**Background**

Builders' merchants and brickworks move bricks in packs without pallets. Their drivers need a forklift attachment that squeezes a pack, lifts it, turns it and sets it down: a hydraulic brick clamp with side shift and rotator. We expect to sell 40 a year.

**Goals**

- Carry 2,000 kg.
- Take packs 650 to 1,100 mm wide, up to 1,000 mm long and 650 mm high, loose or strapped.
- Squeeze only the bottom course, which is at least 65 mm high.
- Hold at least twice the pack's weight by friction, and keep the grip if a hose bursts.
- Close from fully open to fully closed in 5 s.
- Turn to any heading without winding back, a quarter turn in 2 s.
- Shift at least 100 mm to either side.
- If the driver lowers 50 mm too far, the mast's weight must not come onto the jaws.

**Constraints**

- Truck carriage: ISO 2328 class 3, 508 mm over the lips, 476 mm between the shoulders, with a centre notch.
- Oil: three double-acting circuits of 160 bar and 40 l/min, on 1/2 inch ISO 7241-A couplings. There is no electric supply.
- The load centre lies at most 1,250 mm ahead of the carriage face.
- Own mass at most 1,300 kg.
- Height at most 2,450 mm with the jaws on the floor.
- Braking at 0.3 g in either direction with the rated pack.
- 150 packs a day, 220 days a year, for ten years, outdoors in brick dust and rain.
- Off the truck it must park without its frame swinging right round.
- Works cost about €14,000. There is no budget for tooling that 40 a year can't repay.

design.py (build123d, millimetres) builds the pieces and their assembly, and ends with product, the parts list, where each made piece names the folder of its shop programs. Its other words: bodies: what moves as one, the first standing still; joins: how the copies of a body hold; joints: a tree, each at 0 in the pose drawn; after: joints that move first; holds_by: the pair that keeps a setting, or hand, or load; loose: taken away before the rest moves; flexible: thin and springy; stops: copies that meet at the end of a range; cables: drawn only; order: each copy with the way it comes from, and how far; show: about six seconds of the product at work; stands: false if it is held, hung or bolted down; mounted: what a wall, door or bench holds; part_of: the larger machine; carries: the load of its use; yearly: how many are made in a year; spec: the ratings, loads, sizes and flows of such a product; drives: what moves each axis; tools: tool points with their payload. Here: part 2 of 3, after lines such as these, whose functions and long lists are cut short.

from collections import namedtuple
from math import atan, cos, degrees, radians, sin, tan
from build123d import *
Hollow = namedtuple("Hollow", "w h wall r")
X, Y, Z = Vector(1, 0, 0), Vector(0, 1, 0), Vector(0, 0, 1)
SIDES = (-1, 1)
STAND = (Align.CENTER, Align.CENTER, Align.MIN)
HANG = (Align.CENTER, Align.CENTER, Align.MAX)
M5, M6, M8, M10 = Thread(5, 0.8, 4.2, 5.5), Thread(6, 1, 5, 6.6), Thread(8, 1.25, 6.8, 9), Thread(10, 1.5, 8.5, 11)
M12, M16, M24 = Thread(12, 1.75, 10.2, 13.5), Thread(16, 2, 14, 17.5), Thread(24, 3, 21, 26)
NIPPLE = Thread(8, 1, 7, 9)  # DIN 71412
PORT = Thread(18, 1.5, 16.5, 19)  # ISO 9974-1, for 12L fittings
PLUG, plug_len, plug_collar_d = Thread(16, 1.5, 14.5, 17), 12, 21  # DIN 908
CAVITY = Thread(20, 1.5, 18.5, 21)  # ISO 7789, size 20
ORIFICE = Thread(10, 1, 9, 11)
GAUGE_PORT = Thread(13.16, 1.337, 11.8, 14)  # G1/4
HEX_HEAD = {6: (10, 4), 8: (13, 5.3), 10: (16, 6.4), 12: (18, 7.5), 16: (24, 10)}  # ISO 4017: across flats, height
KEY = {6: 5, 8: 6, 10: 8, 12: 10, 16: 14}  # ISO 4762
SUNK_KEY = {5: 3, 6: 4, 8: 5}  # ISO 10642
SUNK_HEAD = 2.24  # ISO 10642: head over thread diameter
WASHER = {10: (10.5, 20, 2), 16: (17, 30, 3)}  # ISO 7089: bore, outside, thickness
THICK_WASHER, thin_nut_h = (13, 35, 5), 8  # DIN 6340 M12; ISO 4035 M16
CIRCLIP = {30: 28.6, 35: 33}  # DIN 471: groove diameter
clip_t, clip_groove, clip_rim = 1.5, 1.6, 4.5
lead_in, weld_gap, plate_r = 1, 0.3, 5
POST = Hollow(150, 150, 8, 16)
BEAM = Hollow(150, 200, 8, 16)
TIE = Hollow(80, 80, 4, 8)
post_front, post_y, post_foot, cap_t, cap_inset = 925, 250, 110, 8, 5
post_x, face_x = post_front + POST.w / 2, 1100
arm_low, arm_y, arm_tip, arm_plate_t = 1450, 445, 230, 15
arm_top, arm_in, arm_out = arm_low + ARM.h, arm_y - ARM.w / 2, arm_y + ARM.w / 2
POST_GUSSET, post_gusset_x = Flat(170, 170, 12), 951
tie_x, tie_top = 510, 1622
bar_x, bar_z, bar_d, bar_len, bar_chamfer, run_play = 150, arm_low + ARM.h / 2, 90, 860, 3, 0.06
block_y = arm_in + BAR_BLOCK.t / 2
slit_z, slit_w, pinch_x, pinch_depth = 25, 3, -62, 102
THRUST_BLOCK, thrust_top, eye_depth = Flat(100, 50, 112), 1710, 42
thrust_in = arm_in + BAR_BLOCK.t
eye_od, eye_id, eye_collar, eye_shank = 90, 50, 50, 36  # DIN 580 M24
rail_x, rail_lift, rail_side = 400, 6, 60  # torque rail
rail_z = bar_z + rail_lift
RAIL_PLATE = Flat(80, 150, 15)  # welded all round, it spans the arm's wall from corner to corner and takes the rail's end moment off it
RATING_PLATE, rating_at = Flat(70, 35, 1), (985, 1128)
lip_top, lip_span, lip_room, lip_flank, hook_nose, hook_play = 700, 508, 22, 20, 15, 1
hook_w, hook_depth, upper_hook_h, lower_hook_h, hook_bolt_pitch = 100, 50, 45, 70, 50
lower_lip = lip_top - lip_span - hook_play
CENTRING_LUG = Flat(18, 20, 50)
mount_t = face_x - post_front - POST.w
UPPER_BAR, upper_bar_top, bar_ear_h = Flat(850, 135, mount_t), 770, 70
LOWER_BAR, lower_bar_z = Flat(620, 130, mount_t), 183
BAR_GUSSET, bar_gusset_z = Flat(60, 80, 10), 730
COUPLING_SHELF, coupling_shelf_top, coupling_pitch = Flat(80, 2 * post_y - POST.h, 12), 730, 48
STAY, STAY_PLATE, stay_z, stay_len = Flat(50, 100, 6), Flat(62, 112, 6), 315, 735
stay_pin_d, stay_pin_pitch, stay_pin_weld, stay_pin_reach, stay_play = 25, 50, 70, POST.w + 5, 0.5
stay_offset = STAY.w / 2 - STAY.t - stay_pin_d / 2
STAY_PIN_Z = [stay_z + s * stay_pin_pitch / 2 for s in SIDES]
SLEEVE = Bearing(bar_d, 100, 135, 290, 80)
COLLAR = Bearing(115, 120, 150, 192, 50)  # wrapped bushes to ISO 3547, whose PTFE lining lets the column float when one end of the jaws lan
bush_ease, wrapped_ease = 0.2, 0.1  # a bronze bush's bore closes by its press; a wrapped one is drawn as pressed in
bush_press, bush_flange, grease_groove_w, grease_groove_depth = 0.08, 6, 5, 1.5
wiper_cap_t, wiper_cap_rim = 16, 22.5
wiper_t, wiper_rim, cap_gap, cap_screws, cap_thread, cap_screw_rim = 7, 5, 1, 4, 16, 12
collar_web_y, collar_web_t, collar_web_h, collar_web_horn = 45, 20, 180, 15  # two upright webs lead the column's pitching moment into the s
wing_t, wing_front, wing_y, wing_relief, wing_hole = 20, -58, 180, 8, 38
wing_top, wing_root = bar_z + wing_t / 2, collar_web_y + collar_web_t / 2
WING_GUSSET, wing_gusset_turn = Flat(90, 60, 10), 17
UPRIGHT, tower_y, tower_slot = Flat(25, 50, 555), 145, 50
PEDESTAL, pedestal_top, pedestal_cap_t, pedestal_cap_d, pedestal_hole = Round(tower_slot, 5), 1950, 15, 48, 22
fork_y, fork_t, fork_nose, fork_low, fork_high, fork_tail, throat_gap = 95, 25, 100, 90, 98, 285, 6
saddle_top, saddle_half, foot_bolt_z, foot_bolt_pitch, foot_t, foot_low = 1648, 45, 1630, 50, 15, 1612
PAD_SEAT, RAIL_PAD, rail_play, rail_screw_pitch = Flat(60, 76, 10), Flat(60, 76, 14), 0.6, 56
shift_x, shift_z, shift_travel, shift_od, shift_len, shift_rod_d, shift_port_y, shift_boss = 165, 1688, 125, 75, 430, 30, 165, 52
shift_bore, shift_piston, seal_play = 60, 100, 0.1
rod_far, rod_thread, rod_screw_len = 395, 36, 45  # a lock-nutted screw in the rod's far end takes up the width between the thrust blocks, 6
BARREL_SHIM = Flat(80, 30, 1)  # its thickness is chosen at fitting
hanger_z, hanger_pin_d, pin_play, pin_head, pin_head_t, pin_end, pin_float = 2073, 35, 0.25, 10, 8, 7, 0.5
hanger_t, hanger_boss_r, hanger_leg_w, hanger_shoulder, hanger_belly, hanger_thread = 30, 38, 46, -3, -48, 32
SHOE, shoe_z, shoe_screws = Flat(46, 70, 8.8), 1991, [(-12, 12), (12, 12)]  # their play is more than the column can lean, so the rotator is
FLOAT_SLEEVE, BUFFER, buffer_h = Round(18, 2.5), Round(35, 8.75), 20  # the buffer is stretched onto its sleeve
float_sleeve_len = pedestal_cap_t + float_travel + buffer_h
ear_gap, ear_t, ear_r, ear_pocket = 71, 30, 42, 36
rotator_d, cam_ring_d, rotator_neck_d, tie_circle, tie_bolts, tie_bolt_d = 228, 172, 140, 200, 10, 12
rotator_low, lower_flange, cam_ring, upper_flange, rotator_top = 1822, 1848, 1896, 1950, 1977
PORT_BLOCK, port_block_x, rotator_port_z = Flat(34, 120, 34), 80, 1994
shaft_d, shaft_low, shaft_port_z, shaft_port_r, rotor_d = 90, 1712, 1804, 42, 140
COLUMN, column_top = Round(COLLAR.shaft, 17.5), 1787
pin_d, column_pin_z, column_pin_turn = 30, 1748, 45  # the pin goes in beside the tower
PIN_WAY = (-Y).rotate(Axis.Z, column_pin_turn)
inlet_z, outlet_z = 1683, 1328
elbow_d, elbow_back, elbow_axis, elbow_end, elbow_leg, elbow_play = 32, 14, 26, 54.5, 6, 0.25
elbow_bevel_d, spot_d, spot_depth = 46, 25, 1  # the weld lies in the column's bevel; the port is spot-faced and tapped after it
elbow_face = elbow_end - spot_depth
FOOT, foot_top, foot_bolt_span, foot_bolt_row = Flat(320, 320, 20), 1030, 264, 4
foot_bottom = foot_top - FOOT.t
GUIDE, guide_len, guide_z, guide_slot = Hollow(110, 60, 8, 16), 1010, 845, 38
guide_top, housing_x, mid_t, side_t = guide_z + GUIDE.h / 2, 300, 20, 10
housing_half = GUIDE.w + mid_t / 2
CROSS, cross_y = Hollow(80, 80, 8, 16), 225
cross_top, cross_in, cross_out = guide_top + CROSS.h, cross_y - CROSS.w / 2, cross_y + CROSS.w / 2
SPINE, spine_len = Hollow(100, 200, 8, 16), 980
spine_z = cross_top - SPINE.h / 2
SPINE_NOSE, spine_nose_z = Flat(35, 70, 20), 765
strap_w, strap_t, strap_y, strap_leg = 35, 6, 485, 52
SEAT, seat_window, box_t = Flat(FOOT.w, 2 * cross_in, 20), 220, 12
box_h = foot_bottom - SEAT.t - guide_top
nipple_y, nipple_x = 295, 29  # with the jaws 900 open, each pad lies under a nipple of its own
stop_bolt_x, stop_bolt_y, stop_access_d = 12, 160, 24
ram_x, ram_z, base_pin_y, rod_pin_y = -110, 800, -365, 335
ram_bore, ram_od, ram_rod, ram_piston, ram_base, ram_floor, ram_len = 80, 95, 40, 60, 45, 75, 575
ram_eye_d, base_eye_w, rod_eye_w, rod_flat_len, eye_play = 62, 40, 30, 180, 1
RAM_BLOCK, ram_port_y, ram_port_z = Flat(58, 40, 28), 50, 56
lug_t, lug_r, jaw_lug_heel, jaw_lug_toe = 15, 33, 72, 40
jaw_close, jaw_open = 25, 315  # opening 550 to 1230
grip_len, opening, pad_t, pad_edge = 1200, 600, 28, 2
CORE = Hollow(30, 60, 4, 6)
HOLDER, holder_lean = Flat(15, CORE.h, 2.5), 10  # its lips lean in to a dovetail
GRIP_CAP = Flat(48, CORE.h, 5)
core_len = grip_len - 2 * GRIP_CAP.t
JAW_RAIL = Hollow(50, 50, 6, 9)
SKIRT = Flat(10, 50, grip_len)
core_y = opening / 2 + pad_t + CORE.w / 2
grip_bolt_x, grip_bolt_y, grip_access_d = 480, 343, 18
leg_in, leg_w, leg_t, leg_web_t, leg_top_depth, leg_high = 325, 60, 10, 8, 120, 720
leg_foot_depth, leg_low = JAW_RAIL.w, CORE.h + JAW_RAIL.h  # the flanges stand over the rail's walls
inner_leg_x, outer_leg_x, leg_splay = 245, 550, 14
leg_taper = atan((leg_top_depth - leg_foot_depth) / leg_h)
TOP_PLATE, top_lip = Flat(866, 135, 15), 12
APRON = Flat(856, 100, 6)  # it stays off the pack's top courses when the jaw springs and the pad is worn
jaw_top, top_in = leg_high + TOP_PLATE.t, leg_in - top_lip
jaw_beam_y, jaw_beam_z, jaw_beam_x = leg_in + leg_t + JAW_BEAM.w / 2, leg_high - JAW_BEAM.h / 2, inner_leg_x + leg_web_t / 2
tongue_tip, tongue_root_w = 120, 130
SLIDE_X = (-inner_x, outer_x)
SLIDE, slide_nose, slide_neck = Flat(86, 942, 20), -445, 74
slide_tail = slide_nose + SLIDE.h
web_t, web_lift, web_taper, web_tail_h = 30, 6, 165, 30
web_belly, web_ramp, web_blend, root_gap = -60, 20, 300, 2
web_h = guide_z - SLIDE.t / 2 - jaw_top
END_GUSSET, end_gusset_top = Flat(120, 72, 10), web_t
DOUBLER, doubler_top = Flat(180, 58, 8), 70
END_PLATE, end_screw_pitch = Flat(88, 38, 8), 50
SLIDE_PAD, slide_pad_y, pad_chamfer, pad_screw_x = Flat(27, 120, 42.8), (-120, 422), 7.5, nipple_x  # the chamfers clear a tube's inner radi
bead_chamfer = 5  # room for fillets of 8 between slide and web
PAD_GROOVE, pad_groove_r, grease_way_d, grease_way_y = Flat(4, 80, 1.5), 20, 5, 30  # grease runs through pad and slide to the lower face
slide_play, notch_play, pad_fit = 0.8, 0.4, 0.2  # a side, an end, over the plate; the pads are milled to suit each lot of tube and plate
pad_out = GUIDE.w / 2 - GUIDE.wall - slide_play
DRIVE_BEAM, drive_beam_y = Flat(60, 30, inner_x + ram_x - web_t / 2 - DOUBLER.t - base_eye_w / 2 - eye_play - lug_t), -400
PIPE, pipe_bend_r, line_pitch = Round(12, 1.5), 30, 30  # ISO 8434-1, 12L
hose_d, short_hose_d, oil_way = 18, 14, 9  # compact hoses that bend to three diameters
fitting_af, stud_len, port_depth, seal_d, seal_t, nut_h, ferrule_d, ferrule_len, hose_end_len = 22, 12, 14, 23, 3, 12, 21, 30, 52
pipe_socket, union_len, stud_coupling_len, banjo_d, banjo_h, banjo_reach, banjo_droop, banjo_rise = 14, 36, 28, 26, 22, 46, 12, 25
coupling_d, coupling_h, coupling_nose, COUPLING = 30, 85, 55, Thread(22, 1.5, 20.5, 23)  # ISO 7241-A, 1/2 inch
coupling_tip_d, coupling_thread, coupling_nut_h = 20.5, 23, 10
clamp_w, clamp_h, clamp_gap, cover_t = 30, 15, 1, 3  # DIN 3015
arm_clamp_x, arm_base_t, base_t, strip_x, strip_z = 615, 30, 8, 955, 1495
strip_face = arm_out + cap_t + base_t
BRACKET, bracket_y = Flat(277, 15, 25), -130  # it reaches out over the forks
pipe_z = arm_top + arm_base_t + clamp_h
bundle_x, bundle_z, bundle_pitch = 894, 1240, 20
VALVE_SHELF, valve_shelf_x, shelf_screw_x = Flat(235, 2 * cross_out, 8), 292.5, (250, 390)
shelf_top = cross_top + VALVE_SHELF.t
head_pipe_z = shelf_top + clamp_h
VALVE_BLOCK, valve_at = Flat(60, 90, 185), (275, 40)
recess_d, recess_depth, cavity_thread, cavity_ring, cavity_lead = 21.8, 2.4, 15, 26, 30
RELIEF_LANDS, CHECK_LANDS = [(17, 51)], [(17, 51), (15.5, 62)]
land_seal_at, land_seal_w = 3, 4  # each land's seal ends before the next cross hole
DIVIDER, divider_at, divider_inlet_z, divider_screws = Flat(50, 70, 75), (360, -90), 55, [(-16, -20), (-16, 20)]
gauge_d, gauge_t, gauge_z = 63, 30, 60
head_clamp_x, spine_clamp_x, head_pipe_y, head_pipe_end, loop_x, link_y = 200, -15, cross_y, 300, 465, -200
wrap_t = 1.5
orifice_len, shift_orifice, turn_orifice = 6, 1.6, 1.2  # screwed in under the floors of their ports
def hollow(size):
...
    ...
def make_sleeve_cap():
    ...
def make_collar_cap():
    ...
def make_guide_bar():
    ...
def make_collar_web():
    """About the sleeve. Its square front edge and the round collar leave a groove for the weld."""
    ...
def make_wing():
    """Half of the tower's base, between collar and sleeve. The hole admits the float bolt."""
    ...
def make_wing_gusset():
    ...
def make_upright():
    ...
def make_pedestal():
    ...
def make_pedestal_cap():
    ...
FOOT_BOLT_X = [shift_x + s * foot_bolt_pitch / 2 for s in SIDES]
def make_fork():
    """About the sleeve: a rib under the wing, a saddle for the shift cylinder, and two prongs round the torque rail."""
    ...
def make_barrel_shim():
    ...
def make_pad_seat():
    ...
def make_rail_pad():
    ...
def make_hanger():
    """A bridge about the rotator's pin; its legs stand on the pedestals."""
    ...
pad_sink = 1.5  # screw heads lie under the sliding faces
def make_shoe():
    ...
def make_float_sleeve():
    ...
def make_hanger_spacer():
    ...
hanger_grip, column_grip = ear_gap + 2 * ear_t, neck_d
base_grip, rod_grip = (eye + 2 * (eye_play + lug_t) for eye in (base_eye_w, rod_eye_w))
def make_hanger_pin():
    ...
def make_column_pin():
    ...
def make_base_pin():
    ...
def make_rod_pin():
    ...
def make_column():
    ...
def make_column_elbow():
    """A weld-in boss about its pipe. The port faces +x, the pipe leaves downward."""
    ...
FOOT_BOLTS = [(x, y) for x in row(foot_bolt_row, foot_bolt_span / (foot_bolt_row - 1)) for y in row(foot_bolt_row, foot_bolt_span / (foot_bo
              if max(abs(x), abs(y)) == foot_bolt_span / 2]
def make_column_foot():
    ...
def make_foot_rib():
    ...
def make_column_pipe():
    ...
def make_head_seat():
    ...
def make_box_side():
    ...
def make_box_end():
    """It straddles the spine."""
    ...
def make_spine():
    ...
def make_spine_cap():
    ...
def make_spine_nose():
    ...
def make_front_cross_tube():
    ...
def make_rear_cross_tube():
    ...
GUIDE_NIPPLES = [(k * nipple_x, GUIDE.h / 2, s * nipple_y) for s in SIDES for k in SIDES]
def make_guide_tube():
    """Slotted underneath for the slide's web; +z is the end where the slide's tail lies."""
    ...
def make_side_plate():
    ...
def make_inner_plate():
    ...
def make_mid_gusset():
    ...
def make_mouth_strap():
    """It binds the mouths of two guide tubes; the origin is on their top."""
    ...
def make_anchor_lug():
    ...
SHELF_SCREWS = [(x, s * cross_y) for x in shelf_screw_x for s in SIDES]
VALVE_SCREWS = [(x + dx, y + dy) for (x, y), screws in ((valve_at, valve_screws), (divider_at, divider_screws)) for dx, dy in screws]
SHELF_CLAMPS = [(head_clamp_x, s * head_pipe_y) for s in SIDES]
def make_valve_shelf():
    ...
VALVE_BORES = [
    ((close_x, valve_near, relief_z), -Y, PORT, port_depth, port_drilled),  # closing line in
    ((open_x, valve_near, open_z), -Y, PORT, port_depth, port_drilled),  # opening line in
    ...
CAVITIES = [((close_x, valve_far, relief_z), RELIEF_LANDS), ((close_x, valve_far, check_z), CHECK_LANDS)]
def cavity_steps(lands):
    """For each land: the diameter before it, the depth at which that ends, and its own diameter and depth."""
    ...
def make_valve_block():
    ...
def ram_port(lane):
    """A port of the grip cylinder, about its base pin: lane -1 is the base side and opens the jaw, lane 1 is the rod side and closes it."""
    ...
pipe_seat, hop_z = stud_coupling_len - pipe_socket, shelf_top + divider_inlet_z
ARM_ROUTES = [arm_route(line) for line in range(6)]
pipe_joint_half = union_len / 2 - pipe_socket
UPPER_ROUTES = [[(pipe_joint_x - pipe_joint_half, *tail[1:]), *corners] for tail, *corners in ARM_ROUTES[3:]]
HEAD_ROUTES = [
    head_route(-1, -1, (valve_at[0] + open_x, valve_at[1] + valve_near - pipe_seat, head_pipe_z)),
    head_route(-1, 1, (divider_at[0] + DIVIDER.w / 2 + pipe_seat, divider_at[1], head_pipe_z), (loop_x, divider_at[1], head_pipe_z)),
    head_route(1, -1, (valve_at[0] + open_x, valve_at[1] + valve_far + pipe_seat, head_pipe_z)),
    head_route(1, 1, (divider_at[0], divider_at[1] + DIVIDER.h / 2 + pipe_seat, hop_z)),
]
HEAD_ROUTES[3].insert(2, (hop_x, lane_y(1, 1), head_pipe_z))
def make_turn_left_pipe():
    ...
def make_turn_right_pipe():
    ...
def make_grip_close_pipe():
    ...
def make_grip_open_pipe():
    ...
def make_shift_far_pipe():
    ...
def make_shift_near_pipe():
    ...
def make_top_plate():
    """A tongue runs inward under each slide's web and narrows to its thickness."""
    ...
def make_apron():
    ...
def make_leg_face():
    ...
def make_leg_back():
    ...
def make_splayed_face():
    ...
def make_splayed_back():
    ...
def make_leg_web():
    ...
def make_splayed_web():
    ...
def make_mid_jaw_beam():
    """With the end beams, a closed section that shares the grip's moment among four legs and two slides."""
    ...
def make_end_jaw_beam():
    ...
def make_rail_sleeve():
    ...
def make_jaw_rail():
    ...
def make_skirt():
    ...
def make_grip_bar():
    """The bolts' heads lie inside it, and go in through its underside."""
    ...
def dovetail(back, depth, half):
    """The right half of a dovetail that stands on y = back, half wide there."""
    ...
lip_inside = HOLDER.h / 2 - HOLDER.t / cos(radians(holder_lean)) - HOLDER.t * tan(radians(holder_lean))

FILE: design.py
def make_pad_holder():
    """A folded channel with its back on y = 0. Its lower lip carries the pad and keeps it off the ground."""
    heel, tip = dovetail(0, HOLDER.w, HOLDER.h / 2)
    across = Vector(-HOLDER.t, 0).rotate(Axis.Z, holder_lean)
    with BuildPart() as part:
        with BuildSketch() as section:
            add(symmetric(heel, tip, (tip[0] + across.X, tip[1] + across.Y), (lip_inside, HOLDER.t)))
            fillet(section.vertices().filter_by_position(Axis.Y, HOLDER.t, HOLDER.t), HOLDER.t)
            fillet(section.vertices().group_by(Axis.Y)[0], 2 * HOLDER.t)
        extrude(amount=core_len / 2, both=True)
    return part.part


def make_grip_pad():
    """A polyurethane profile that is driven in behind the holder's lips, and prised out when worn."""
    (base, _), (face, _) = dovetail(HOLDER.t, HOLDER.w - HOLDER.t, lip_inside)
    with BuildPart() as part:
        with BuildSketch() as section:
            add(symmetric((base, HOLDER.t), (face, HOLDER.w), (face, pad_t)))
            chamfer(section.vertices().group_by(Axis.Y)[0] + section.vertices().group_by(Axis.Y)[-1], pad_edge)
        extrude(amount=core_len / 2, both=True)
    return part.part


def make_grip_cap():
    with BuildPart() as part:
        extrude(rounded(GRIP_CAP), GRIP_CAP.t / 2, both=True)
    return part.part


PAD_SCREWS = [(s * pad_screw_x, y) for y in slide_pad_y for s in SIDES]
GREASE_WAYS = [(s * nipple_x, y + s * grease_way_y) for y in slide_pad_y for s in SIDES]


def make_slide():
    """Notched for its four pads."""
    with BuildPart() as part:
        with BuildSketch():
            with Locations((0, slide_nose + SLIDE.h / 2)):
                Rectangle(SLIDE.w, SLIDE.h)
            with Locations(*[(s * SLIDE.w / 2, y) for y in slide_pad_y for s in SIDES]):
                Rectangle(SLIDE.w - slide_neck, SLIDE_PAD.h + 2 * notch_play, mode=Mode.SUBTRACT)
        extrude(amount=SLIDE.t / 2, both=True)
        with Locations(*PAD_SCREWS):
            Hole(M6.d / 2)
        with Locations(*GREASE_WAYS):
            Hole(grease_way_d / 2)
        with Locations(*[at(s * end_screw_pitch / 2, slide_tail, 0, Y) for s in SIDES]):
            add(tapped_hole(M8, 2 * M8.d), mode=Mode.SUBTRACT)
    return part.part


web_root = slide_nose + END_GUSSET.t


def make_slide_web():
    """It stands on its own jaw and passes over the other. Where it is bent most, it steps down flush with the tongue's underside:
    the tongue's tip is welded through and ground level, so that no weld toe lies on the edge in tension."""
    with BuildPart() as part:
        with BuildSketch() as shape:
            Polygon((web_root, 0), (root_gap - tongue_tip, 0), (root_gap - tongue_tip, -TOP_PLATE.t), (web_belly, -TOP_PLATE.t), (web_ramp, web_lift), (slide_tail - web_taper, web_lift),
                    (slide_tail - END_PLATE.t, web_h - web_tail_h), (slide_tail - END_PLATE.t, web_h), (web_root, web_h), align=None)
            fillet(shape.vertices().filter_by_position(Axis.X, web_ramp, web_ramp), web_blend)
        extrude(amount=web_t / 2, both=True)
    return part.part


def make_end_gusset():
    with BuildPart() as part:
        extrude(symmetric((END_GUSSET.w / 2, 0), (END_GUSSET.w / 2, plate_r), (end_gusset_top / 2, END_GUSSET.h)), END_GUSSET.t / 2, both=True)
    return part.part


def make_doubler():
    with BuildPart() as part:
        extrude(outline((0, 0), (DOUBLER.w, 0), (DOUBLER.w, DOUBLER.t), (doubler_top, DOUBLER.h), (0, DOUBLER.h)), DOUBLER.t / 2, both=True)
    return part.part


def make_jaw_lug():
    with BuildPart() as part:
        extrude(lug(lug_r, ram_z - jaw_top, jaw_lug_heel, jaw_lug_toe), lug_t / 2, both=True)
        with Locations((0, 0, lug_t / 2)):
            CounterSinkHole(pin_d / 2, pin_d / 2 + lead_in, counter_sink_angle=90)
    return part.part


def make_drive_beam():
    with BuildPart() as part:
        Box(*DRIVE_BEAM, align=STAND)
    return part.part


def make_end_plate():
    with BuildPart() as part:
        extrude(rounded(END_PLATE), END_PLATE.t / 2, both=True)
        with Locations(*[(s * end_screw_pitch / 2, 0, END_PLATE.t / 2) for s in SIDES]):
            CounterSinkHole(M8.clear / 2, SUNK_HEAD * M8.d / 2, counter_sink_angle=90)
    return part.part


def make_slide_pad():
    """A channel that wraps the slide's edge; the origin is on the slide's centre line."""
    with BuildPart() as part:
        with Locations((pad_out - SLIDE_PAD.w / 2, 0)):
            Box(*SLIDE_PAD)
        chamfer(part.edges().filter_by(Axis.Y).group_by(Axis.X)[-1], pad_chamfer)
        Box(slide_neck, SLIDE_PAD.h, SLIDE.t + pad_fit, mode=Mode.SUBTRACT)
        chamfer(part.edges().filter_by(Axis.Y).group_by(Axis.X)[0].sort_by(Axis.Z)[1], bead_chamfer)
        with BuildSketch(Plane.YZ.offset(nipple_x)):
            with Locations(*[(0, s * (SLIDE_PAD.t / 2 - PAD_GROOVE.t + pad_groove_r)) for s in SIDES]):
                SlotCenterToCenter(PAD_GROOVE.h, 2 * pad_groove_r)
        extrude(amount=PAD_GROOVE.w / 2, both=True, mode=Mode.SUBTRACT)
        with Locations((nipple_x, grease_way_y)):
            Hole(grease_way_d / 2)
        with Locations((pad_screw_x, 0, SLIDE_PAD.t / 2)):
            CounterSinkHole(M6.clear / 2, SUNK_HEAD * M6.d / 2 + pad_sink, SLIDE_PAD.t / 2, 90)
    return part.part


# ================================================================ Bought units
def make_shift_barrel():
    """Along y, with a foot and an upright port near each end."""
    with BuildPart() as part:
        Cylinder(shift_od / 2, shift_len, rotation=(90, 0, 0))
        chamfer(part.edges().filter_by(GeomType.CIRCLE), bar_chamfer)
        with Locations(*[(0, s * shift_port_y) for s in SIDES]):
            Cylinder(coupling_d / 2, shift_boss, align=STAND)
        with Locations(*[(0, s * (fork_y + BARREL_SHIM.t + (fork_t + foot_t) / 2), -shift_od / 4) for s in SIDES]):
            Box(2 * saddle_half, foot_t, shift_z - foot_low - shift_od / 4, align=HANG)
        with Locations(*[at(x - shift_x, 0, foot_bolt_z - shift_z, Y) for x in FOOT_BOLT_X]):
            Hole(M12.clear / 2)
        Cylinder(shift_bore / 2, shift_piston + 2 * shift_travel, rotation=(90, 0, 0), mode=Mode.SUBTRACT)
        Cylinder(shift_rod_d / 2, shift_len, rotation=(90, 0, 0), mode=Mode.SUBTRACT)
        with Locations(*[(0, s * shift_port_y, shift_boss) for s in SIDES]):
            CounterBoreHole(ORIFICE.d / 2, PORT.d / 2, port_depth, shift_boss / 2)
    return part.part


def make_shift_rod():
    with BuildPart() as part:
        Cylinder((shift_bore - seal_play) / 2, shift_piston, rotation=(90, 0, 0))
        with Locations(at(0, rod_far, 0, Y)):
            Cylinder((shift_rod_d - seal_play) / 2, thrust_in + rod_far, align=HANG)
            add(tapped_hole(M16, rod_thread), mode=Mode.SUBTRACT)
    return part.part


ROTATOR_PORTS = [(port_block_x + PORT_BLOCK.w / 2, y, rotator_port_z) for y in row(4, line_pitch)]


def make_rotator_case():
    """About its pin: two ears, top cover, cam ring, bottom cover and bearing neck, drawn together by tie bolts.
    A cross-port relief valve stands over each of the two motor ports, behind the orifices."""
    rim, cam, neck, bore, seam = rotator_d / 2, cam_ring_d / 2, rotator_neck_d / 2, (shaft_d + seal_play) / 2, (lower_flange + cam_ring) / 2
    room = rotor_d / 2 + seal_play
    section = [(bore, rotator_low), (neck - plate_r, rotator_low), (neck + plate_r, lower_flange), (rim, lower_flange), (rim, seam - lead_in), (rim - lead_in, seam), (rim, seam + lead_in),
               (rim, cam_ring), (cam, cam_ring), (cam, upper_flange), (rim, upper_flange), (rim, rotator_top - bar_chamfer), (rim - bar_chamfer, rotator_top), (0, rotator_top),
               (0, upper_flange), (room, upper_flange), (room, cam_ring), (bore, cam_ring)]
    with BuildPart() as part:
        revolve(half_section(*[(r, z - hanger_z) for r, z in section]), Axis.Z)
        with Locations((0, 0, lower_flange - hanger_z)):
            with PolarLocations(tie_circle / 2, tie_bolts):
                Cylinder(tie_bolt_d / 2, upper_flange - lower_flange, align=STAND)
                Cylinder(0.75 * tie_bolt_d, tie_bolt_d, align=HANG)
        for side in SIDES:
            extrude(Plane.YZ.offset(side * (ear_gap + ear_t) / 2) * lug(ear_r, hanger_z - rotator_top, ear_r + plate_r, ear_r + plate_r), ear_t / 2, both=True)
        with Locations((-hanger_grip / 2, 0, rotator_top - hanger_z + plate_r)):
            Box(ear_t, ear_pocket, ear_pocket, align=STAND, mode=Mode.SUBTRACT)
        with Locations((port_block_x, 0, rotator_top - hanger_z - bar_chamfer)):
            Box(PORT_BLOCK.w, PORT_BLOCK.h, PORT_BLOCK.t + bar_chamfer, align=STAND)
        for _, y, _ in ROTATOR_PORTS[:2]:
            extrude(Pos(port_block_x, y) * hexagon(fitting_af, rotator_top + PORT_BLOCK.t - hanger_z), nut_h)
        with Locations(at(0, 0, 0, X)):
            Hole(hanger_pin_d / 2)
        with Locations(*[at(x, y, z - hanger_z, X) for x, y, z in ROTATOR_PORTS]):
            CounterBoreHole(ORIFICE.d / 2, PORT.d / 2, port_depth, port_depth + ORIFICE.d)
    return part.part


def make_rotator_shaft():
    with BuildPart() as part:
        Cylinder((shaft_d - run_play) / 2, cam_ring - shaft_low, align=STAND)
        chamfer(part.edges().sort_by(Axis.Z)[0], bar_chamfer)
        with Locations((0, 0, cam_ring - shaft_low)):
            Cylinder(rotor_d / 2, upper_flange - cam_ring - seal_play, align=STAND)
        with Locations(at(0, 0, column_pin_z - shaft_low, PIN_WAY, Z)):
            Hole(pin_d / 2)
        with Locations(*[at(0, s * shaft_port_r, shaft_port_z - shaft_low, Y * s) for s in SIDES]):
            Cylinder(spot_d / 2, port_depth, align=STAND, mode=Mode.SUBTRACT)
            Hole(PORT.d / 2, port_depth)
    return part.part


def make_grip_barrel():
    """About its base pin, along +y. Both ports face back over the eye. From the closing port a pipe leads on to the gland,
    through a pilot-operated check valve in the port block that keeps the grip if a hose bursts."""
    room, close = ram_piston + jaw_close + jaw_open, ram_port(1)[0]
    with BuildPart() as part:
        with Locations(at(0, ram_base, 0, Y)):
            Cylinder(ram_od / 2, ram_len - ram_base, align=STAND)
        chamfer(part.edges().filter_by(GeomType.CIRCLE), bar_chamfer)
        Cylinder(ram_eye_d / 2, base_eye_w, rotation=(0, 90, 0))
        with Locations((0, ram_base / 2)):
            Box(base_eye_w, ram_base, ram_eye_d - 2 * plate_r)
        with Locations((0, ram_port_y + RAM_BLOCK.h / 2, ram_port_z + RAM_BLOCK.t / 2)):
            Box(RAM_BLOCK.w, RAM_BLOCK.h, ram_port_z, align=HANG)
        extrude(at(-RAM_BLOCK.w / 2, ram_port_y + RAM_BLOCK.h - nut_h, ram_port_z, -X) * hexagon(HEX_HEAD[12][0]), nut_h)
        with Locations((close, ram_floor + room, ram_port_z + RAM_BLOCK.t / 2)):
            Cylinder(banjo_d / 2, ram_port_z, align=HANG)
        with Locations(at(close, ram_port_y + RAM_BLOCK.h, ram_port_z, Y)):
            Cylinder(PIPE.d / 2, ram_floor + room - ram_port_y - RAM_BLOCK.h, align=STAND)
        with Locations(at(0, ram_floor, 0, Y)):
            Cylinder(ram_bore / 2, room, align=STAND, mode=Mode.SUBTRACT)
            Cylinder(ram_rod / 2, ram_len, align=STAND, mode=Mode.SUBTRACT)
        with Locations(at(0, 0, 0, X)):
            Hole(pin_d / 2)
        with Locations(*[at(*ram_port(lane), -Y) for lane in SIDES]):
            Cylinder(PORT.d / 2, port_depth, align=HANG, mode=Mode.SUBTRACT)
            Cylinder(banjo_d / 2 + lead_in, port_depth, align=STAND, mode=Mode.SUBTRACT)
    return part.part


def make_grip_rod():
    length = rod_pin_y - base_pin_y - ram_floor - jaw_close
    with BuildPart() as part:
        Cylinder(ram_eye_d / 2, rod_eye_w)
        with Locations((0, -ram_base / 2)):
            Box(ram_rod, ram_base, rod_eye_w)
        with Locations(at(0, -length, 0, Y)):
            Cylinder((ram_rod - seal_play) / 2, length - ram_base, align=STAND)
            Cylinder((ram_bore - seal_play) / 2, ram_piston, align=STAND)
        with Locations(*[at(0, 0, s * rod_eye_w / 2, Z * s) for s in SIDES]):
            Box(ram_eye_d, rod_flat_len, rod_eye_w, align=STAND, mode=Mode.SUBTRACT)
        Hole(pin_d / 2)
    return part.part


DIVIDER_PORTS = [((0, -DIVIDER.h / 2, divider_inlet_z), -Y, PORT), ((DIVIDER.w / 2, 0, clamp_h), X, PORT), ((0, DIVIDER.h / 2, divider_inlet_z), Y, PORT),
                 ((0, 0, DIVIDER.t), Z, GAUGE_PORT), *[((x, y, 0), -Z, M8) for x, y in divider_screws]]


def make_flow_divider():
    with BuildPart() as part:
        Box(*DIVIDER, align=STAND)
        chamfer(part.edges().filter_by(Axis.Z), bar_chamfer)
        for mouth, way, thread in DIVIDER_PORTS:
            with Locations(at(*mouth, way)):
                Hole(thread.d / 2, port_depth)
    return part.part


def make_gauge():
    with BuildPart() as part:
        with Locations(at(0, 0, gauge_z, X)):
            Cylinder(gauge_d / 2, gauge_t)
        fillet(part.edges().filter_by(GeomType.CIRCLE), bar_chamfer)
        with Locations(at(gauge_t / 2, 0, gauge_z, X)):
            Hole(gauge_d / 2 - plate_r, 2 * lead_in)
        Cylinder(GAUGE_PORT.d / 2, stud_len, align=HANG)
        extrude(hexagon(fitting_af), nut_h)
        extrude(hexagon(GAUGE_PORT.clear), gauge_z)
    return part.part


def cartridge(lands, adjuster=0):
    """Its O-rings are drawn as squeezed: one in the recess, and one on each land."""
    with BuildPart() as part:
        Cylinder(recess_d / 2, recess_depth, align=HANG)
        Cylinder(CAVITY.d / 2, nut_h, align=HANG)
        for _, start, d, _ in cavity_steps(lands):
            Cylinder((d - seal_play) / 2, start + 2 * land_seal_at + land_seal_w - lead_in, align=HANG)
            with Locations((0, 0, -start - land_seal_at)):
                Cylinder(d / 2, land_seal_w, align=HANG)
        extrude(hexagon(HEX_HEAD[16][0]), nut_h)
        if adjuster:
            extrude(hexagon(HEX_HEAD[10][0], nut_h), nut_h / 2)
            Cylinder(M10.d / 2, adjuster, align=STAND)
    return part.part


def make_relief_valve():
    return cartridge(RELIEF_LANDS, 3 * nut_h)


def make_check_valve():
    return cartridge(CHECK_LANDS)


def plug(thread, length):
    with BuildPart() as part:
        Cylinder(thread.d / 2, length, align=HANG)
        extrude(hexagon(thread.d / 2), -length / 2, mode=Mode.SUBTRACT)
    return part.part


def make_gallery_plug():
    with BuildPart() as part:
        Cylinder(PLUG.d / 2, plug_len, align=HANG)
        Cylinder(plug_collar_d / 2, seal_t, align=STAND)
        extrude(hexagon(PLUG.d / 2, seal_t), -plug_len / 2, mode=Mode.SUBTRACT)
    return part.part


def orifice(bore):
    with BuildPart() as part:
        add(plug(ORIFICE, orifice_len))
        Hole(bore / 2)
    return part.part


def make_hose_end():
    """Stud, seal, hexagon and crimped ferrule."""
    with BuildPart() as part:
        Cylinder(PORT.d / 2, stud_len, align=HANG)
        Cylinder(seal_d / 2, seal_t, align=STAND)
        extrude(hexagon(fitting_af, seal_t), nut_h)
        Cylinder(short_hose_d / 2, hose_end_len, align=STAND)
        with Locations((0, 0, hose_end_len)):
            Cylinder(ferrule_d / 2, ferrule_len, align=HANG)
        Hole(oil_way / 2)
    return part.part


banjo_axis = seal_t + banjo_h / 2


def make_banjo():
    with BuildPart() as part:
        Cylinder(PORT.d / 2, stud_len, align=HANG)
        Cylinder(seal_d / 2, seal_t, align=STAND)
        with Locations((0, 0, banjo_axis)):
            Cylinder(banjo_d / 2, banjo_h)
        extrude(hexagon(fitting_af, seal_t + banjo_h), nut_h / 2)
        with Locations(at(0, 0, banjo_axis, X)):
            Cylinder(hose_d / 2, banjo_reach, align=STAND)
            Cylinder(oil_way / 2 - lead_in, banjo_reach, align=STAND, mode=Mode.SUBTRACT)
        Hole(oil_way / 2, banjo_h)
    return part.part


def make_union():
    """The pipe ends at z = 0, in a cutting ring; a hose end screws into the top."""
    with BuildPart() as part:
        Cylinder(ferrule_d / 2, union_len - pipe_socket, align=STAND)
        extrude(hexagon(fitting_af), -pipe_socket)
        extrude(hexagon(fitting_af, union_len - pipe_socket), -pipe_socket)
        Hole(oil_way / 2)
        Cylinder(PIPE.d / 2, pipe_socket, align=HANG, mode=Mode.SUBTRACT)
        with Locations((0, 0, union_len - pipe_socket)):
            Hole(PORT.d / 2, port_depth)
    return part.part


def make_pipe_coupling():
    """A body between two union nuts."""
    with BuildPart() as part:
        Cylinder(ferrule_d / 2, union_len)
        for side in SIDES:
            extrude(hexagon(fitting_af, side * pipe_joint_half), side * pipe_socket)
        with Locations(*[at(0, 0, s * union_len / 2, Z * s) for s in SIDES]):
            CounterBoreHole(oil_way / 2, PIPE.d / 2, pipe_socket)
    return part.part


def make_stud_coupling():
    with BuildPart() as part:
        Cylinder(PORT.d / 2, stud_len, align=HANG)
        Cylinder(PORT.core / 2, stud_coupling_len, align=STAND)
        extrude(hexagon(fitting_af), stud_len)
        extrude(hexagon(fitting_af, pipe_seat), pipe_socket)
        with Locations((0, 0, stud_coupling_len)):
            CounterBoreHole(oil_way / 2, PIPE.d / 2, pipe_socket)
    return part.part


def make_quick_coupling():
    """The truck's hose plugs on from below."""
    with BuildPart() as part:
        Cylinder(COUPLING.d / 2, coupling_thread, align=HANG)
        Cylinder(coupling_tip_d / 2, coupling_nose, align=HANG)
        Cylinder(banjo_d / 2, coupling_h, align=STAND)
        extrude(hexagon(coupling_d), nut_h)
        extrude(hexagon(coupling_d, coupling_h), -nut_h)
        with Locations((0, 0, coupling_h / 2)):
            Cylinder(coupling_d / 2 + lead_in, coupling_h / 2)
        with Locations((0, 0, coupling_h)):
            CounterBoreHole(oil_way / 2, PORT.d / 2, port_depth)
    return part.part


def make_coupling_nut():
    with BuildPart() as part:
        extrude(hexagon(coupling_d), -coupling_nut_h)
        Hole(COUPLING.d / 2)
    return part.part


def clamp_half(lines, d):
    """Its grooved face is z = 0."""
    with BuildPart() as part:
        Box(lines * line_pitch - clamp_gap, clamp_w, clamp_h, align=STAND)
        with GridLocations(line_pitch, 0, lines, 1):
            Cylinder(d / 2, clamp_w, rotation=(90, 0, 0), mode=Mode.SUBTRACT)
        with Locations(*[(x, 0) for x in CLAMP_SCREWS[lines]]):
            Hole(M6.clear / 2)
    return part.part


def make_hose_wrap():
    with BuildPart() as part:
        extrude(hollow(Hollow(bundle_pitch + hose_d + 2 * wrap_t, 2 * bundle_pitch + hose_d + 2 * wrap_t, wrap_t, hose_d / 2 + wrap_t)), POST.h / 2, both=True)
    return part.part


def make_lifting_eye():
    with BuildPart() as part:
        Cylinder(M24.d / 2, eye_shank, align=HANG)
        Cone(eye_collar / 2, eye_collar / 2 - plate_r, nut_h, align=STAND)
        with Locations(at(0, 0, eye_od / 2 + lead_in, Y)):
            Torus((eye_od + eye_id) / 4, (eye_od - eye_id) / 4)
    return part.part


nipple_stud, nipple_af, nipple_h = 5.5, 9, 10  # DIN 71412 A


def make_grease_nipple():
    with BuildPart() as part:
        Cylinder(NIPPLE.d / 2, nipple_stud, align=HANG)
        extrude(hexagon(nipple_af), seal_t)
        revolve(half_section((0, 0), (2.4, 0), (2.4, 5.5), (3.25, 7.5), (2, nipple_h), (0, nipple_h)), Axis.Z)
    return part.part


def plain_ring(bore, outer, thickness):
    with BuildPart() as part:
        extrude(ring(outer, bore), thickness)
    return part.part


def circlip(d):
    with BuildPart() as part:
        extrude(ring(CIRCLIP[d] + 2 * clip_rim, CIRCLIP[d]), -clip_t)
        with Locations((d / 2, 0)):
            Box(d / 2, clip_rim, 2 * clip_t, mode=Mode.SUBTRACT)
    return part.part


def hex_bolt(d, length):
    with BuildPart() as part:
        Cylinder(d / 2, length, align=HANG)
        extrude(hexagon(HEX_HEAD[d][0]), HEX_HEAD[d][1])
    return part.part


def cap_screw(d, length):
    with BuildPart() as part:
        Cylinder(d / 2, length, align=HANG)
        Cylinder(HEX_HEAD[d][0] / 2, d, align=STAND)
        extrude(hexagon(KEY[d], d), -0.55 * d, mode=Mode.SUBTRACT)
    return part.part


def sunk_screw(d, length):
    with BuildPart() as part:
        revolve(half_section((0, 0), (SUNK_HEAD * d / 2, 0), (d / 2, (1 - SUNK_HEAD) * d / 2), (d / 2, -length), (0, -length)), Axis.Z)
        extrude(hexagon(SUNK_KEY[d]), -0.44 * d, mode=Mode.SUBTRACT)
    return part.part


def make_rod_nut():
    with BuildPart() as part:
        extrude(hexagon(HEX_HEAD[16][0]), thin_nut_h)
        Hole(M16.d / 2)
    return part.part


lock_nut_h, lock_ring_d, lock_ring_h = 8.4, 14, 11.4  # ISO 7040 M10


def make_lock_nut():
    with BuildPart() as part:
        extrude(hexagon(HEX_HEAD[10][0]), lock_nut_h)
        Cylinder(lock_ring_d / 2, lock_ring_h, align=STAND)
        Hole(M10.d / 2)
    return part.part


# ================================================================ Places
BOTH = [Rot(0, 0, 0), Rot(0, 0, 180)]  # the near jaw's side, then the far jaw's
FLIP = Rot(180, 0, 0)
STAYS = [Pos(), Pos(0, 0, 2 * stay_z) * FLIP]  # the far stay is the near one turned over
SLEEVE_AT, COLLAR_AT = at(bar_x, 0, bar_z, Y, -Z), at(0, 0, bar_z, Z, -X)
SLEEVE_ENDS = [at(bar_x, s * SLEEVE.length / 2, bar_z, Y * s) for s in SIDES]
COLLAR_ENDS = [at(0, 0, bar_z + s * COLLAR.length / 2, Z * s) for s in SIDES]
SLEEVE_CAPS = [end * Pos(0, 0, bush_flange) for end in SLEEVE_ENDS]
RAIL_PADS = [at(rail_x, s * fork_y, rail_z + k * (rail_side / 2 + rail_play + RAIL_PAD.t / 2), Z * -k) for s in SIDES for k in SIDES]
SHOES = [at(k * hanger_t / 2, s * tower_y, shoe_z, X * k, Y * k) for k in SIDES for s in SIDES]
FLOAT_STOPS = [Pos(0, s * tower_y, pedestal_top - float_sleeve_len) for s in SIDES]
HANGER_PIN, COLUMN_PIN = at(-hanger_grip / 2, 0, hanger_z, -X), Rot(0, 0, column_pin_turn) * at(0, -column_grip / 2, column_pin_z, -Y)
BASE_PINS = [jaw * at(ram_x + base_grip / 2, base_pin_y, ram_z, X) for jaw in BOTH]
ROD_PINS = [jaw * Pos(ram_x, rod_pin_y, ram_z + rod_grip / 2) for jaw in BOTH]
GUIDES = [jaw * at(x, 0, guide_z, Y, -X) for jaw in BOTH for x in SLIDE_X]
SLIDES = [jaw * Pos(x, 0, guide_z) for jaw in BOTH for x in SLIDE_X]
WEBS = [jaw * at(x, 0, jaw_top, X) for jaw in BOTH for x in SLIDE_X]
GRIP_BOLTS = [jaw * Pos(s * grip_bolt_x, -grip_bolt_y, 0) for jaw in BOTH for s in SIDES]
GRIP_FACES = [jaw * at(0, -opening / 2 - pad_t, CORE.h / 2, X, -Z) for jaw in BOTH]
LEG_BACK = Pos(0, leg_t - leg_in - leg_foot_depth, leg_low) * Rot(degrees(leg_taper), 0, 0)
VALVE_AT, DIVIDER_AT = Pos(*valve_at, shelf_top), Pos(*divider_at, shelf_top)
VALVE_MOUTHS = [VALVE_AT * at(*mouth, way) for mouth, way, *_ in VALVE_BORES]
CAVITY_MOUTHS = [VALVE_AT * at(*mouth, Y) for mouth, _ in CAVITIES]
DIVIDER_MOUTHS = [DIVIDER_AT * at(*mouth, way) for mouth, way, _ in DIVIDER_PORTS]
COUPLINGS = [Pos(face_x - mount_t - COUPLING_SHELF.w / 2, y, coupling_shelf_top) for y in row(6, coupling_pitch)]
TRIPLE_CLAMPS = [*[at(arm_clamp_x, -arm_y, pipe_z + k * 2 * clamp_h, Z, Y) for k in (0, 1)], *[Pos(x, bracket_y, pipe_z) for x in cross_clamp_x]]
TWIN_CLAMPS = [at(x, y, head_pipe_z, Z, Y) for x, y in (*SHELF_CLAMPS, (spine_clamp_x, -head_pipe_y))]
HOSE_CLAMP = at(strip_x, -strip_face - clamp_h, strip_z, -Y)
COVER, COVER_TOP = Pos(0, 0, clamp_h + cover_t / 2), Pos(0, 0, clamp_h + cover_t)


def pipe_end(tip, before):
    return at(*tip, (Vector(tip) - Vector(before)).normalized())


def web_place(x, splay):
    """A leg's web, between its flanges."""
    return Pos(x, -leg_in - leg_t, leg_low + leg_web_t / 2 * abs(sin(radians(splay)))) * Rot(0, splay, 0) * at(0, 0, 0, -X, -Y)


BARRELS = [jaw * Pos(ram_x, base_pin_y, ram_z) for jaw in BOTH]
UNIONS = [*[pipe_end(route[0], route[1]) for route in ARM_ROUTES], *[pipe_end(route[-1], route[-2]) for route in ARM_ROUTES + HEAD_ROUTES]]
UNION_MOUTHS = [place * Pos(0, 0, union_len - pipe_socket) for place in UNIONS]

HOSE_ENDS = {
    "coupling": [place * Pos(0, 0, coupling_h) for place in COUPLINGS],
    "tail": UNION_MOUTHS[:6],
    "riser": UNION_MOUTHS[6:12],
    "shift": [Pos(shift_x, s * shift_port_y, shift_z + shift_boss) for s in SIDES],
    "rotator": [at(*port, X) for port in ROTATOR_PORTS],
    "outlet": [at(0, -elbow_face, outlet_z, -Y)],
    "valve": VALVE_MOUTHS[:2],
    "head": UNION_MOUTHS[12:],
    "ram": [barrel * at(*ram_port(lane), -Y) for barrel in BARRELS for lane in SIDES],
}
SWIVEL_PORTS = [at(0, shaft_port_r, shaft_port_z, Y, -X) * Rot(0, 0, -banjo_droop), at(0, -elbow_face, inlet_z, -Y, -X) * Rot(0, 0, -banjo_rise)]
BANJOS = [*[turn * port for port in SWIVEL_PORTS for turn in BOTH], at(0, elbow_face, outlet_z, Y, X)]

if __name__ == "__main__":
    def copies(piece, places):
        return [place * piece for place in places]

    washer_16, washer_10 = plain_ring(*WASHER[16]), plain_ring(*WASHER[10])
    washer_t = WASHER[16][2]
    assembly = Compound(children=[
        at(post_x, 0, arm_low + BEAM.h / 2, -Y) * make_cross_beam(),  # Cross beam-1
        *copies(make_beam_cap(), [at(post_x, s * (arm_out + cap_t / 2), arm_low + BEAM.h / 2, -Y) for s in SIDES]),  # Beam cap
        *copies(make_post(), [Pos(post_x, s * post_y, post_foot + cap_t) for s in SIDES]),  # Post
        *copies(make_post_cap(), [Pos(post_x, s * post_y, post_foot + cap_t / 2) for s in SIDES]),  # Post cap
        *copies(make_arm(), [at(arm_tip, s * arm_y, bar_z, X) for s in SIDES]),  # Arm
        *copies(make_arm_plate(), [at(arm_tip - arm_plate_t / 2, s * arm_y, bar_z, X) for s in SIDES]),  # Arm plate
        brace_plane(-1).location * make_near_brace(),  # Near brace-1
        brace_plane(1).location * make_far_brace(),  # Far brace-1
        *copies(make_post_gusset(), [at(post_gusset_x, s * (post_y + POST.h / 2), arm_low, X * -s, Y * s) for s in SIDES]),  # Post gusset
        at(tie_x, 0, tie_top - TIE.h / 2, Y) * make_cross_tie(),  # Cross tie-1
        at(rail_x, 0, rail_z, Y) * make_torque_rail(),  # Torque rail-1
        *copies(make_rail_plate(), [at(rail_x, s * (arm_in - RAIL_PLATE.t / 2), bar_z, Y) for s in SIDES]),  # Rail plate
        *copies(make_bar_block(), [at(bar_x, s * block_y, bar_z, -Y) for s in SIDES]),  # Bar block
        *copies(make_thrust_block(), [Pos(shift_x, s * (thrust_in + THRUST_BLOCK.h / 2), thrust_top) for s in SIDES]),  # Thrust block
        at(face_x - mount_t / 2, 0, upper_bar_top, X) * make_upper_bar(),  # Upper bar-1
        at(face_x - mount_t / 2, 0, lower_bar_z, X) * make_lower_bar(),  # Lower bar-1
        *copies(make_bar_gusset(), [at(face_x - mount_t, s * (post_y + POST.h / 2), bar_gusset_z, Z * -s, -X) for s in SIDES]),  # Bar gusset
        *copies(make_upper_hook(), [at(face_x, s * post_y, lip_top, -Y) for s in SIDES]),  # Upper hook
        *copies(make_lower_hook(), [at(face_x, s * post_y, lower_lip, Y) for s in SIDES]),  # Lower hook
        *copies(hex_bolt(16, 70), [at(face_x + hook_depth, y, hook_bolt_z, X) for y in HOOK_BOLT_Y]),  # Hook bolt
        at(face_x + CENTRING_LUG.h / 2, 0, lip_top - hook_nose, Z, Y) * make_centring_lug(),  # Centring lug-1
        Pos(face_x - mount_t - COUPLING_SHELF.w / 2, 0, coupling_shelf_top - COUPLING_SHELF.t / 2) * make_coupling_shelf(),  # Coupling shelf-1
        at(bracket_x, bracket_y, pipe_z - clamp_h, -Y) * make_pipe_bracket(),  # Pipe bracket-1
        at(arm_clamp_x, -arm_y, arm_top + arm_base_t / 2, Z, Y) * make_arm_clamp_base(),  # Arm clamp base-1
        at(strip_x, base_t / 2 - strip_face, strip_z, -Y) * make_strip_base(),  # Strip base-1
        at(rating_at[0], post_y - (POST.h + RATING_PLATE.t) / 2, rating_at[1], -Y) * make_rating_plate(),  # Rating plate-1
        *copies(make_lifting_eye(), [Pos(shift_x, s * (thrust_in + THRUST_BLOCK.h / 2), thrust_top) for s in SIDES]),  # Lifting eye
        at(bar_x, 0, bar_z, Y) * make_guide_bar(),  # Guide bar-1
        *copies(washer_16, [Pos(bar_x + pinch_x, s * block_y, arm_top) for s in SIDES]),  # Pinch washer
        *copies(hex_bolt(16, 100), [Pos(bar_x + pinch_x, s * block_y, arm_top + washer_t) for s in SIDES]),  # Pinch bolt
        Pos(shift_x, 0, shift_z) * make_shift_rod(),  # Shift rod-1
        at(shift_x, rod_far, shift_z, Y) * make_rod_nut(),  # Rod nut-1
        at(shift_x, thrust_in - HEX_HEAD[16][1], shift_z, Y) * hex_bolt(16, rod_screw_len),  # Rod screw-1

        *copies(make_stay(), [turn * at(post_front - STAY_PLATE.t, stay_offset - STAY.w / 2 - post_y, stay_z + STAY.h / 2, -X) for turn in STAYS]),  # Stay
        *copies(make_stay_plate(), [turn * at(post_front - STAY_PLATE.t / 2, stay_offset - post_y, stay_z, X) for turn in STAYS]),  # Stay plate
        *copies(make_stay_pin(), [turn * at(post_front + stay_pin_reach, -post_y, z, X) for turn in STAYS for z in STAY_PIN_Z]),  # Stay pin

        SLEEVE_AT * make_sleeve(),  # Sleeve-1
        COLLAR_AT * make_collar(),  # Collar-1
        *copies(make_collar_web(), [at(bar_x, s * collar_web_y, bar_z, -Y) for s in SIDES]),  # Collar web
        *copies(make_wing(), [at(0, 0, bar_z, Z * s) for s in SIDES]),  # Wing
        *copies(make_wing_gusset(), [Rot(0, 0, s * (90 + wing_gusset_turn)) * at(COLLAR.outer / 2, 0, bar_z - wing_t / 2, Y) for s in SIDES]),  # Wing gusset
        *copies(make_fork(), [at(bar_x, s * fork_y, bar_z, -Y) for s in SIDES]),  # Fork
        *copies(make_pad_seat(), [place * Pos(0, 0, -(RAIL_PAD.t + PAD_SEAT.t) / 2) for place in RAIL_PADS]),  # Pad seat
        *copies(make_upright(), [Pos(k * (tower_slot + UPRIGHT.w) / 2, s * tower_y, wing_top) for s in SIDES for k in SIDES]),  # Upright
        *copies(make_pedestal(), [Pos(0, s * tower_y, wing_top) for s in SIDES]),  # Pedestal
        *copies(make_pedestal_cap(), [Pos(0, s * tower_y, pedestal_top - pedestal_cap_t / 2) for s in SIDES]),  # Pedestal cap
        *copies(make_rail_pad(), RAIL_PADS),  # Rail pad
        *copies(cap_screw(6, 20), [place * at(0, s * rail_screw_pitch / 2, -RAIL_PAD.t / 2 - PAD_SEAT.t, -Z) for place in RAIL_PADS for s in SIDES]),  # Rail pad screw
        *copies(make_sleeve_bush(), SLEEVE_ENDS),  # Sleeve bush
        *copies(plain_ring(COLLAR.shaft + wrapped_ease, COLLAR.seat, COLLAR.bush), [end * Pos(0, 0, -COLLAR.bush) for end in COLLAR_ENDS]),  # Collar bush
        *copies(make_sleeve_cap(), SLEEVE_CAPS),  # Sleeve cap
        *copies(make_collar_cap(), COLLAR_ENDS),  # Collar cap
        *copies(plain_ring(SLEEVE.shaft - run_play, SLEEVE.shaft + 2 * wiper_rim, wiper_t), [cap * Pos(0, 0, wiper_cap_t - wiper_t) for cap in SLEEVE_CAPS]),  # Sleeve wiper
        *copies(plain_ring(COLLAR.shaft - run_play, COLLAR.shaft + 2 * wiper_rim, wiper_t), [cap * Pos(0, 0, wiper_cap_t - wiper_t) for cap in COLLAR_ENDS]),  # Collar wiper
        *copies(sunk_screw(5, 30), [cap * Pos(0, 0, wiper_cap_t) * spot for size, caps in ((SLEEVE, SLEEVE_CAPS), (COLLAR, COLLAR_ENDS))
                                    for cap in caps for spot in PolarLocations(screw_circle(size), cap_screws, 45)]),  # Cap screw
        Pos(shift_x, 0, shift_z) * make_shift_barrel(),  # Shift barrel-1
        *copies(make_barrel_shim(), [at(shift_x, s * (fork_y + (fork_t + BARREL_SHIM.t) / 2), foot_bolt_z, Y) for s in SIDES]),  # Barrel shim
        *copies(hex_bolt(12, 35), [at(x, s * (fork_y + fork_t / 2 + BARREL_SHIM.t + foot_t), foot_bolt_z, Y * s) for s in SIDES for x in FOOT_BOLT_X]),  # Barrel bolt

        at(0, 0, hanger_z, X) * make_hanger(),  # Hanger-1
        *copies(make_shoe(), SHOES),  # Shoe
        *copies(sunk_screw(6, 20), [place * Pos(x, y, SHOE.t - pad_sink) for place in SHOES for x, y in shoe_screws]),  # Shoe screw
        *copies(make_hanger_spacer(), [at(s * hanger_t / 2, 0, hanger_z, X * s) for s in SIDES]),  # Hanger spacer
        HANGER_PIN * make_hanger_pin(),  # Hanger pin-1
        HANGER_PIN * Pos(0, 0, -hanger_grip - pin_float) * circlip(hanger_pin_d),  # Hanger circlip-1
        *copies(make_float_sleeve(), FLOAT_STOPS),  # Float sleeve
        *copies(plain_ring(BUFFER.d - 2 * BUFFER.wall, BUFFER.d, buffer_h), FLOAT_STOPS),  # Buffer
        *copies(plain_ring(*THICK_WASHER), [place * FLIP for place in FLOAT_STOPS]),  # Float washer
        *copies(cap_screw(12, 140), [place * at(0, 0, -THICK_WASHER[2], -Z) for place in FLOAT_STOPS]),  # Float bolt
        Pos(0, 0, hanger_z) * make_rotator_case(),  # Rotator case-1
        Pos(0, 0, shaft_low) * make_rotator_shaft(),  # Rotator shaft-1

        Pos(0, 0, foot_bottom) * make_column(),  # Column-1
        Pos(0, 0, foot_top - FOOT.t / 2) * make_column_foot(),  # Column foot-1
        *copies(make_foot_rib(), [spot * at(0, 0, foot_top, -Y) for spot in PolarLocations(COLUMN.d / 2, 4, 45)]),  # Foot rib
        *copies(make_column_elbow(), [turn * at(0, -elbow_axis, z, way, -Y) for turn in BOTH for z, way in ((inlet_z, Z), (outlet_z, -Z))]),  # Column elbow
        *copies(make_column_pipe(), [turn * Pos(0, -elbow_axis, outlet_z + elbow_leg) for turn in BOTH]),  # Column pipe
        COLUMN_PIN * make_column_pin(),  # Column pin-1
        *copies(hex_bolt(16, 40), [Pos(x, y, foot_top) for x, y in FOOT_BOLTS]),  # Foot bolt
        Pos(0, 0, foot_bottom - SEAT.t / 2) * make_head_seat(),  # Head seat-1
        *copies(make_box_side(), [at(s * (SEAT.w - box_t) / 2, 0, guide_top + box_h / 2, X) for s in SIDES]),  # Box side
        *copies(make_box_end(), [at(0, s * (cross_in - box_t / 2), guide_top, -Y) for s in SIDES]),  # Box end
        at(0, 0, spine_z, -Y) * make_spine(),  # Spine-1
        *copies(make_spine_cap(), [at(0, s * (spine_len + cap_t) / 2, spine_z, -Y) for s in SIDES]),  # Spine cap
        *copies(make_spine_nose(), [at(0, s * (spine_len / 2 + cap_t), spine_nose_z, X * s, Y * s) for s in SIDES]),  # Spine nose
        *copies(make_front_cross_tube(), [at(-SPINE.w / 2, s * cross_y, guide_top + CROSS.h / 2, -X) for s in SIDES]),  # Front cross tube
        *copies(make_rear_cross_tube(), [at(SPINE.w / 2, s * cross_y, guide_top + CROSS.h / 2, X) for s in SIDES]),  # Rear cross tube
        *copies(make_guide_tube(), GUIDES),  # Guide tube
        *copies(make_side_plate(), [at(s * (housing_x + housing_half + side_t / 2), 0, guide_top, X) for s in SIDES]),  # Side plate
        *copies(make_inner_plate(), [at(s * (housing_x - housing_half - side_t / 2), 0, guide_top, X) for s in SIDES]),  # Inner plate
        *copies(make_mid_gusset(), [at(k * housing_x, 0, guide_top, X * s, Y * s) for k in SIDES for s in SIDES]),  # Mid gusset
        *copies(make_mouth_strap(), [Pos(k * housing_x, s * strap_y, guide_top) for k in SIDES for s in SIDES]),  # Mouth strap
        *copies(make_anchor_lug(), [jaw * at(ram_x, rod_pin_y, ram_z + s * (rod_grip - lug_t) / 2, Z, Y) for jaw in BOTH for s in SIDES]),  # Anchor lug
        at(spine_clamp_x, -head_pipe_y, cross_top + base_t / 2, Z, Y) * make_spine_clamp_base(),  # Spine clamp base-1
        *copies(hex_bolt(8, 16), [guide * at(-stop_bolt_x, GUIDE.h / 2, stop_bolt_y, Y) for guide in GUIDES]),  # Stop bolt
        *copies(make_grease_nipple(), [SLEEVE_AT * at(SLEEVE.outer / 2, 0, 0, X), COLLAR_AT * at(COLLAR.outer / 2, 0, 0, X),
                                       *[guide * at(*spot, Y) for guide in GUIDES for spot in GUIDE_NIPPLES]]),  # Grease nipple
        *copies(make_grip_rod(), [jaw * Pos(ram_x, rod_pin_y, ram_z) for jaw in BOTH]),  # Grip rod
        *copies(make_grip_barrel(), BARRELS),  # Grip barrel
        *copies(make_rod_pin(), ROD_PINS),  # Rod pin
        *copies(make_base_pin(), BASE_PINS),  # Base pin
        *copies(circlip(pin_d), [place * Pos(0, 0, -grip - pin_float) for places, grip in ((BASE_PINS, base_grip), (ROD_PINS, rod_grip), ([COLUMN_PIN], column_grip))
                                 for place in places]),  # Circlip

        *copies(make_top_plate(), [jaw * Pos(0, -top_in, jaw_top - TOP_PLATE.t / 2) for jaw in BOTH]),  # Top plate
        *copies(make_apron(), [jaw * at(0, APRON.t / 2 - leg_in, leg_high, -Y) for jaw in BOTH]),  # Apron
        *copies(make_leg_face(), [jaw * at(s * inner_leg_x, -leg_in - leg_t / 2, leg_low, -Y) for jaw in BOTH for s in SIDES]),  # Leg face
        *copies(make_leg_web(), [jaw * web_place(s * inner_leg_x, 0) for jaw in BOTH for s in SIDES]),  # Leg web
        *copies(make_leg_back(), [jaw * LEG_BACK * at(s * inner_leg_x, -leg_t / 2, 0, -Y) for jaw in BOTH for s in SIDES]),  # Leg back
        *copies(make_splayed_face(), [jaw * at(s * outer_leg_x, -leg_in - leg_t / 2, leg_low, Y * -s, X * s) for jaw in BOTH for s in SIDES]),  # Splayed face
        *copies(make_splayed_web(), [jaw * web_place(s * outer_leg_x, -s * leg_splay) for jaw in BOTH for s in SIDES]),  # Splayed web
        *copies(make_splayed_back(), [jaw * LEG_BACK * at(s * outer_leg_x, -leg_t / 2, 0, Y * -s, X * s) for jaw in BOTH for s in SIDES]),  # Splayed back
        *copies(make_mid_jaw_beam(), [jaw * at(0, -jaw_beam_y, jaw_beam_z, X) for jaw in BOTH]),  # Mid jaw beam
        *copies(make_end_jaw_beam(), [jaw * at(s * jaw_beam_x, -jaw_beam_y, jaw_beam_z, X * s, Y * s) for jaw in BOTH for s in SIDES]),  # End jaw beam
        *copies(make_rail_sleeve(), [place * Pos(0, 0, CORE.h) for place in GRIP_BOLTS]),  # Rail sleeve
        *copies(make_jaw_rail(), [jaw * at(0, -leg_in - JAW_RAIL.w / 2, leg_low - JAW_RAIL.h / 2, X) for jaw in BOTH]),  # Jaw rail
        *copies(make_skirt(), [jaw * at(0, -core_y - (CORE.w + SKIRT.w) / 2, CORE.h - SKIRT.h / 2, X) for jaw in BOTH]),  # Skirt
        *copies(make_grip_bar(), [jaw * at(0, -core_y, CORE.h / 2, X) for jaw in BOTH]),  # Grip bar
        *copies(make_pad_holder(), GRIP_FACES),  # Pad holder
        *copies(make_grip_pad(), GRIP_FACES),  # Grip pad
        *copies(make_grip_cap(), [jaw * at(s * (core_len + GRIP_CAP.t) / 2, (GRIP_CAP.w - CORE.w) / 2 - core_y, CORE.h / 2, X) for jaw in BOTH for s in SIDES]),  # Grip cap
        *copies(cap_screw(10, 80), [place * at(0, 0, CORE.h - CORE.wall, -Z) for place in GRIP_BOLTS]),  # Grip bolt
        *copies(washer_10, [place * Pos(0, 0, leg_low) for place in GRIP_BOLTS]),  # Grip washer
        *copies(make_lock_nut(), [place * Pos(0, 0, leg_low + WASHER[10][2]) for place in GRIP_BOLTS]),  # Grip nut
        *copies(make_slide(), SLIDES),  # Slide
        *copies(make_slide_web(), WEBS),  # Slide web
        *copies(make_doubler(), [web * Pos(web_root, 0, s * (web_t + DOUBLER.t) / 2) for web in WEBS for s in SIDES]),  # Doubler
        *copies(make_end_gusset(), [jaw * at(x, slide_nose + END_GUSSET.t / 2, jaw_top, -Y) for jaw in BOTH for x in SLIDE_X]),  # End gusset
        *copies(make_jaw_lug(), [jaw * at(ram_x + s * (base_grip - lug_t) / 2, base_pin_y, ram_z, X) for jaw in BOTH for s in SIDES]),  # Jaw lug
        *copies(make_drive_beam(), [jaw * at(ram_x - base_grip / 2, drive_beam_y, jaw_top + DRIVE_BEAM.h / 2, -X) for jaw in BOTH]),  # Drive beam
        *copies(make_slide_pad(), [slide * Pos(0, y) * turn for slide in SLIDES for turn in BOTH for y in slide_pad_y]),  # Slide pad
        *copies(sunk_screw(6, 20), [slide * Pos(x, y, SLIDE_PAD.t / 2 - pad_sink) for slide in SLIDES for x, y in PAD_SCREWS]),  # Pad screw
        *copies(make_end_plate(), [slide * at(0, slide_tail + END_PLATE.t / 2, 0, Y) for slide in SLIDES]),  # End plate
        *copies(sunk_screw(8, 20), [slide * at(s * end_screw_pitch / 2, slide_tail + END_PLATE.t, 0, Y) for slide in SLIDES for s in SIDES]),  # End screw

        Pos(valve_shelf_x, 0, shelf_top - VALVE_SHELF.t / 2) * make_valve_shelf(),  # Valve shelf-1
        *copies(cap_screw(8, 16), [Pos(x, y, shelf_top) for x, y in SHELF_SCREWS]),  # Shelf bolt
        *copies(cap_screw(8, 20), [at(x, y, cross_top, -Z) for x, y in VALVE_SCREWS]),  # Valve screw
        VALVE_AT * make_valve_block(),  # Valve block-1
        CAVITY_MOUTHS[0] * make_relief_valve(),  # Relief valve-1
        CAVITY_MOUTHS[1] * make_check_valve(),  # Check valve-1
        *copies(make_gallery_plug(), VALVE_MOUTHS[5:7]),  # Gallery plug
        *copies(plug(NIPPLE, nipple_stud), VALVE_MOUTHS[7:9]),  # Pilot plug
        DIVIDER_AT * make_flow_divider(),  # Flow divider-1
        DIVIDER_MOUTHS[3] * make_gauge(),  # Gauge-1
        *copies(make_stud_coupling(), [VALVE_MOUTHS[3], DIVIDER_MOUTHS[1], VALVE_MOUTHS[4], DIVIDER_MOUTHS[2], VALVE_MOUTHS[2], DIVIDER_MOUTHS[0]]),  # Stud coupling
        Pos(ARM_ROUTES[0][0]) * make_turn_left_pipe(),  # Turn left pipe-1
        Pos(ARM_ROUTES[1][0]) * make_turn_right_pipe(),  # Turn right pipe-1
        Pos(ARM_ROUTES[2][0]) * make_grip_close_pipe(),  # Grip close pipe-1
        Pos(UPPER_ROUTES[0][0]) * make_grip_open_pipe(),  # Grip open pipe-1
        Pos(UPPER_ROUTES[1][0]) * make_shift_far_pipe(),  # Shift far pipe-1
        Pos(UPPER_ROUTES[2][0]) * make_shift_near_pipe(),  # Shift near pipe-1
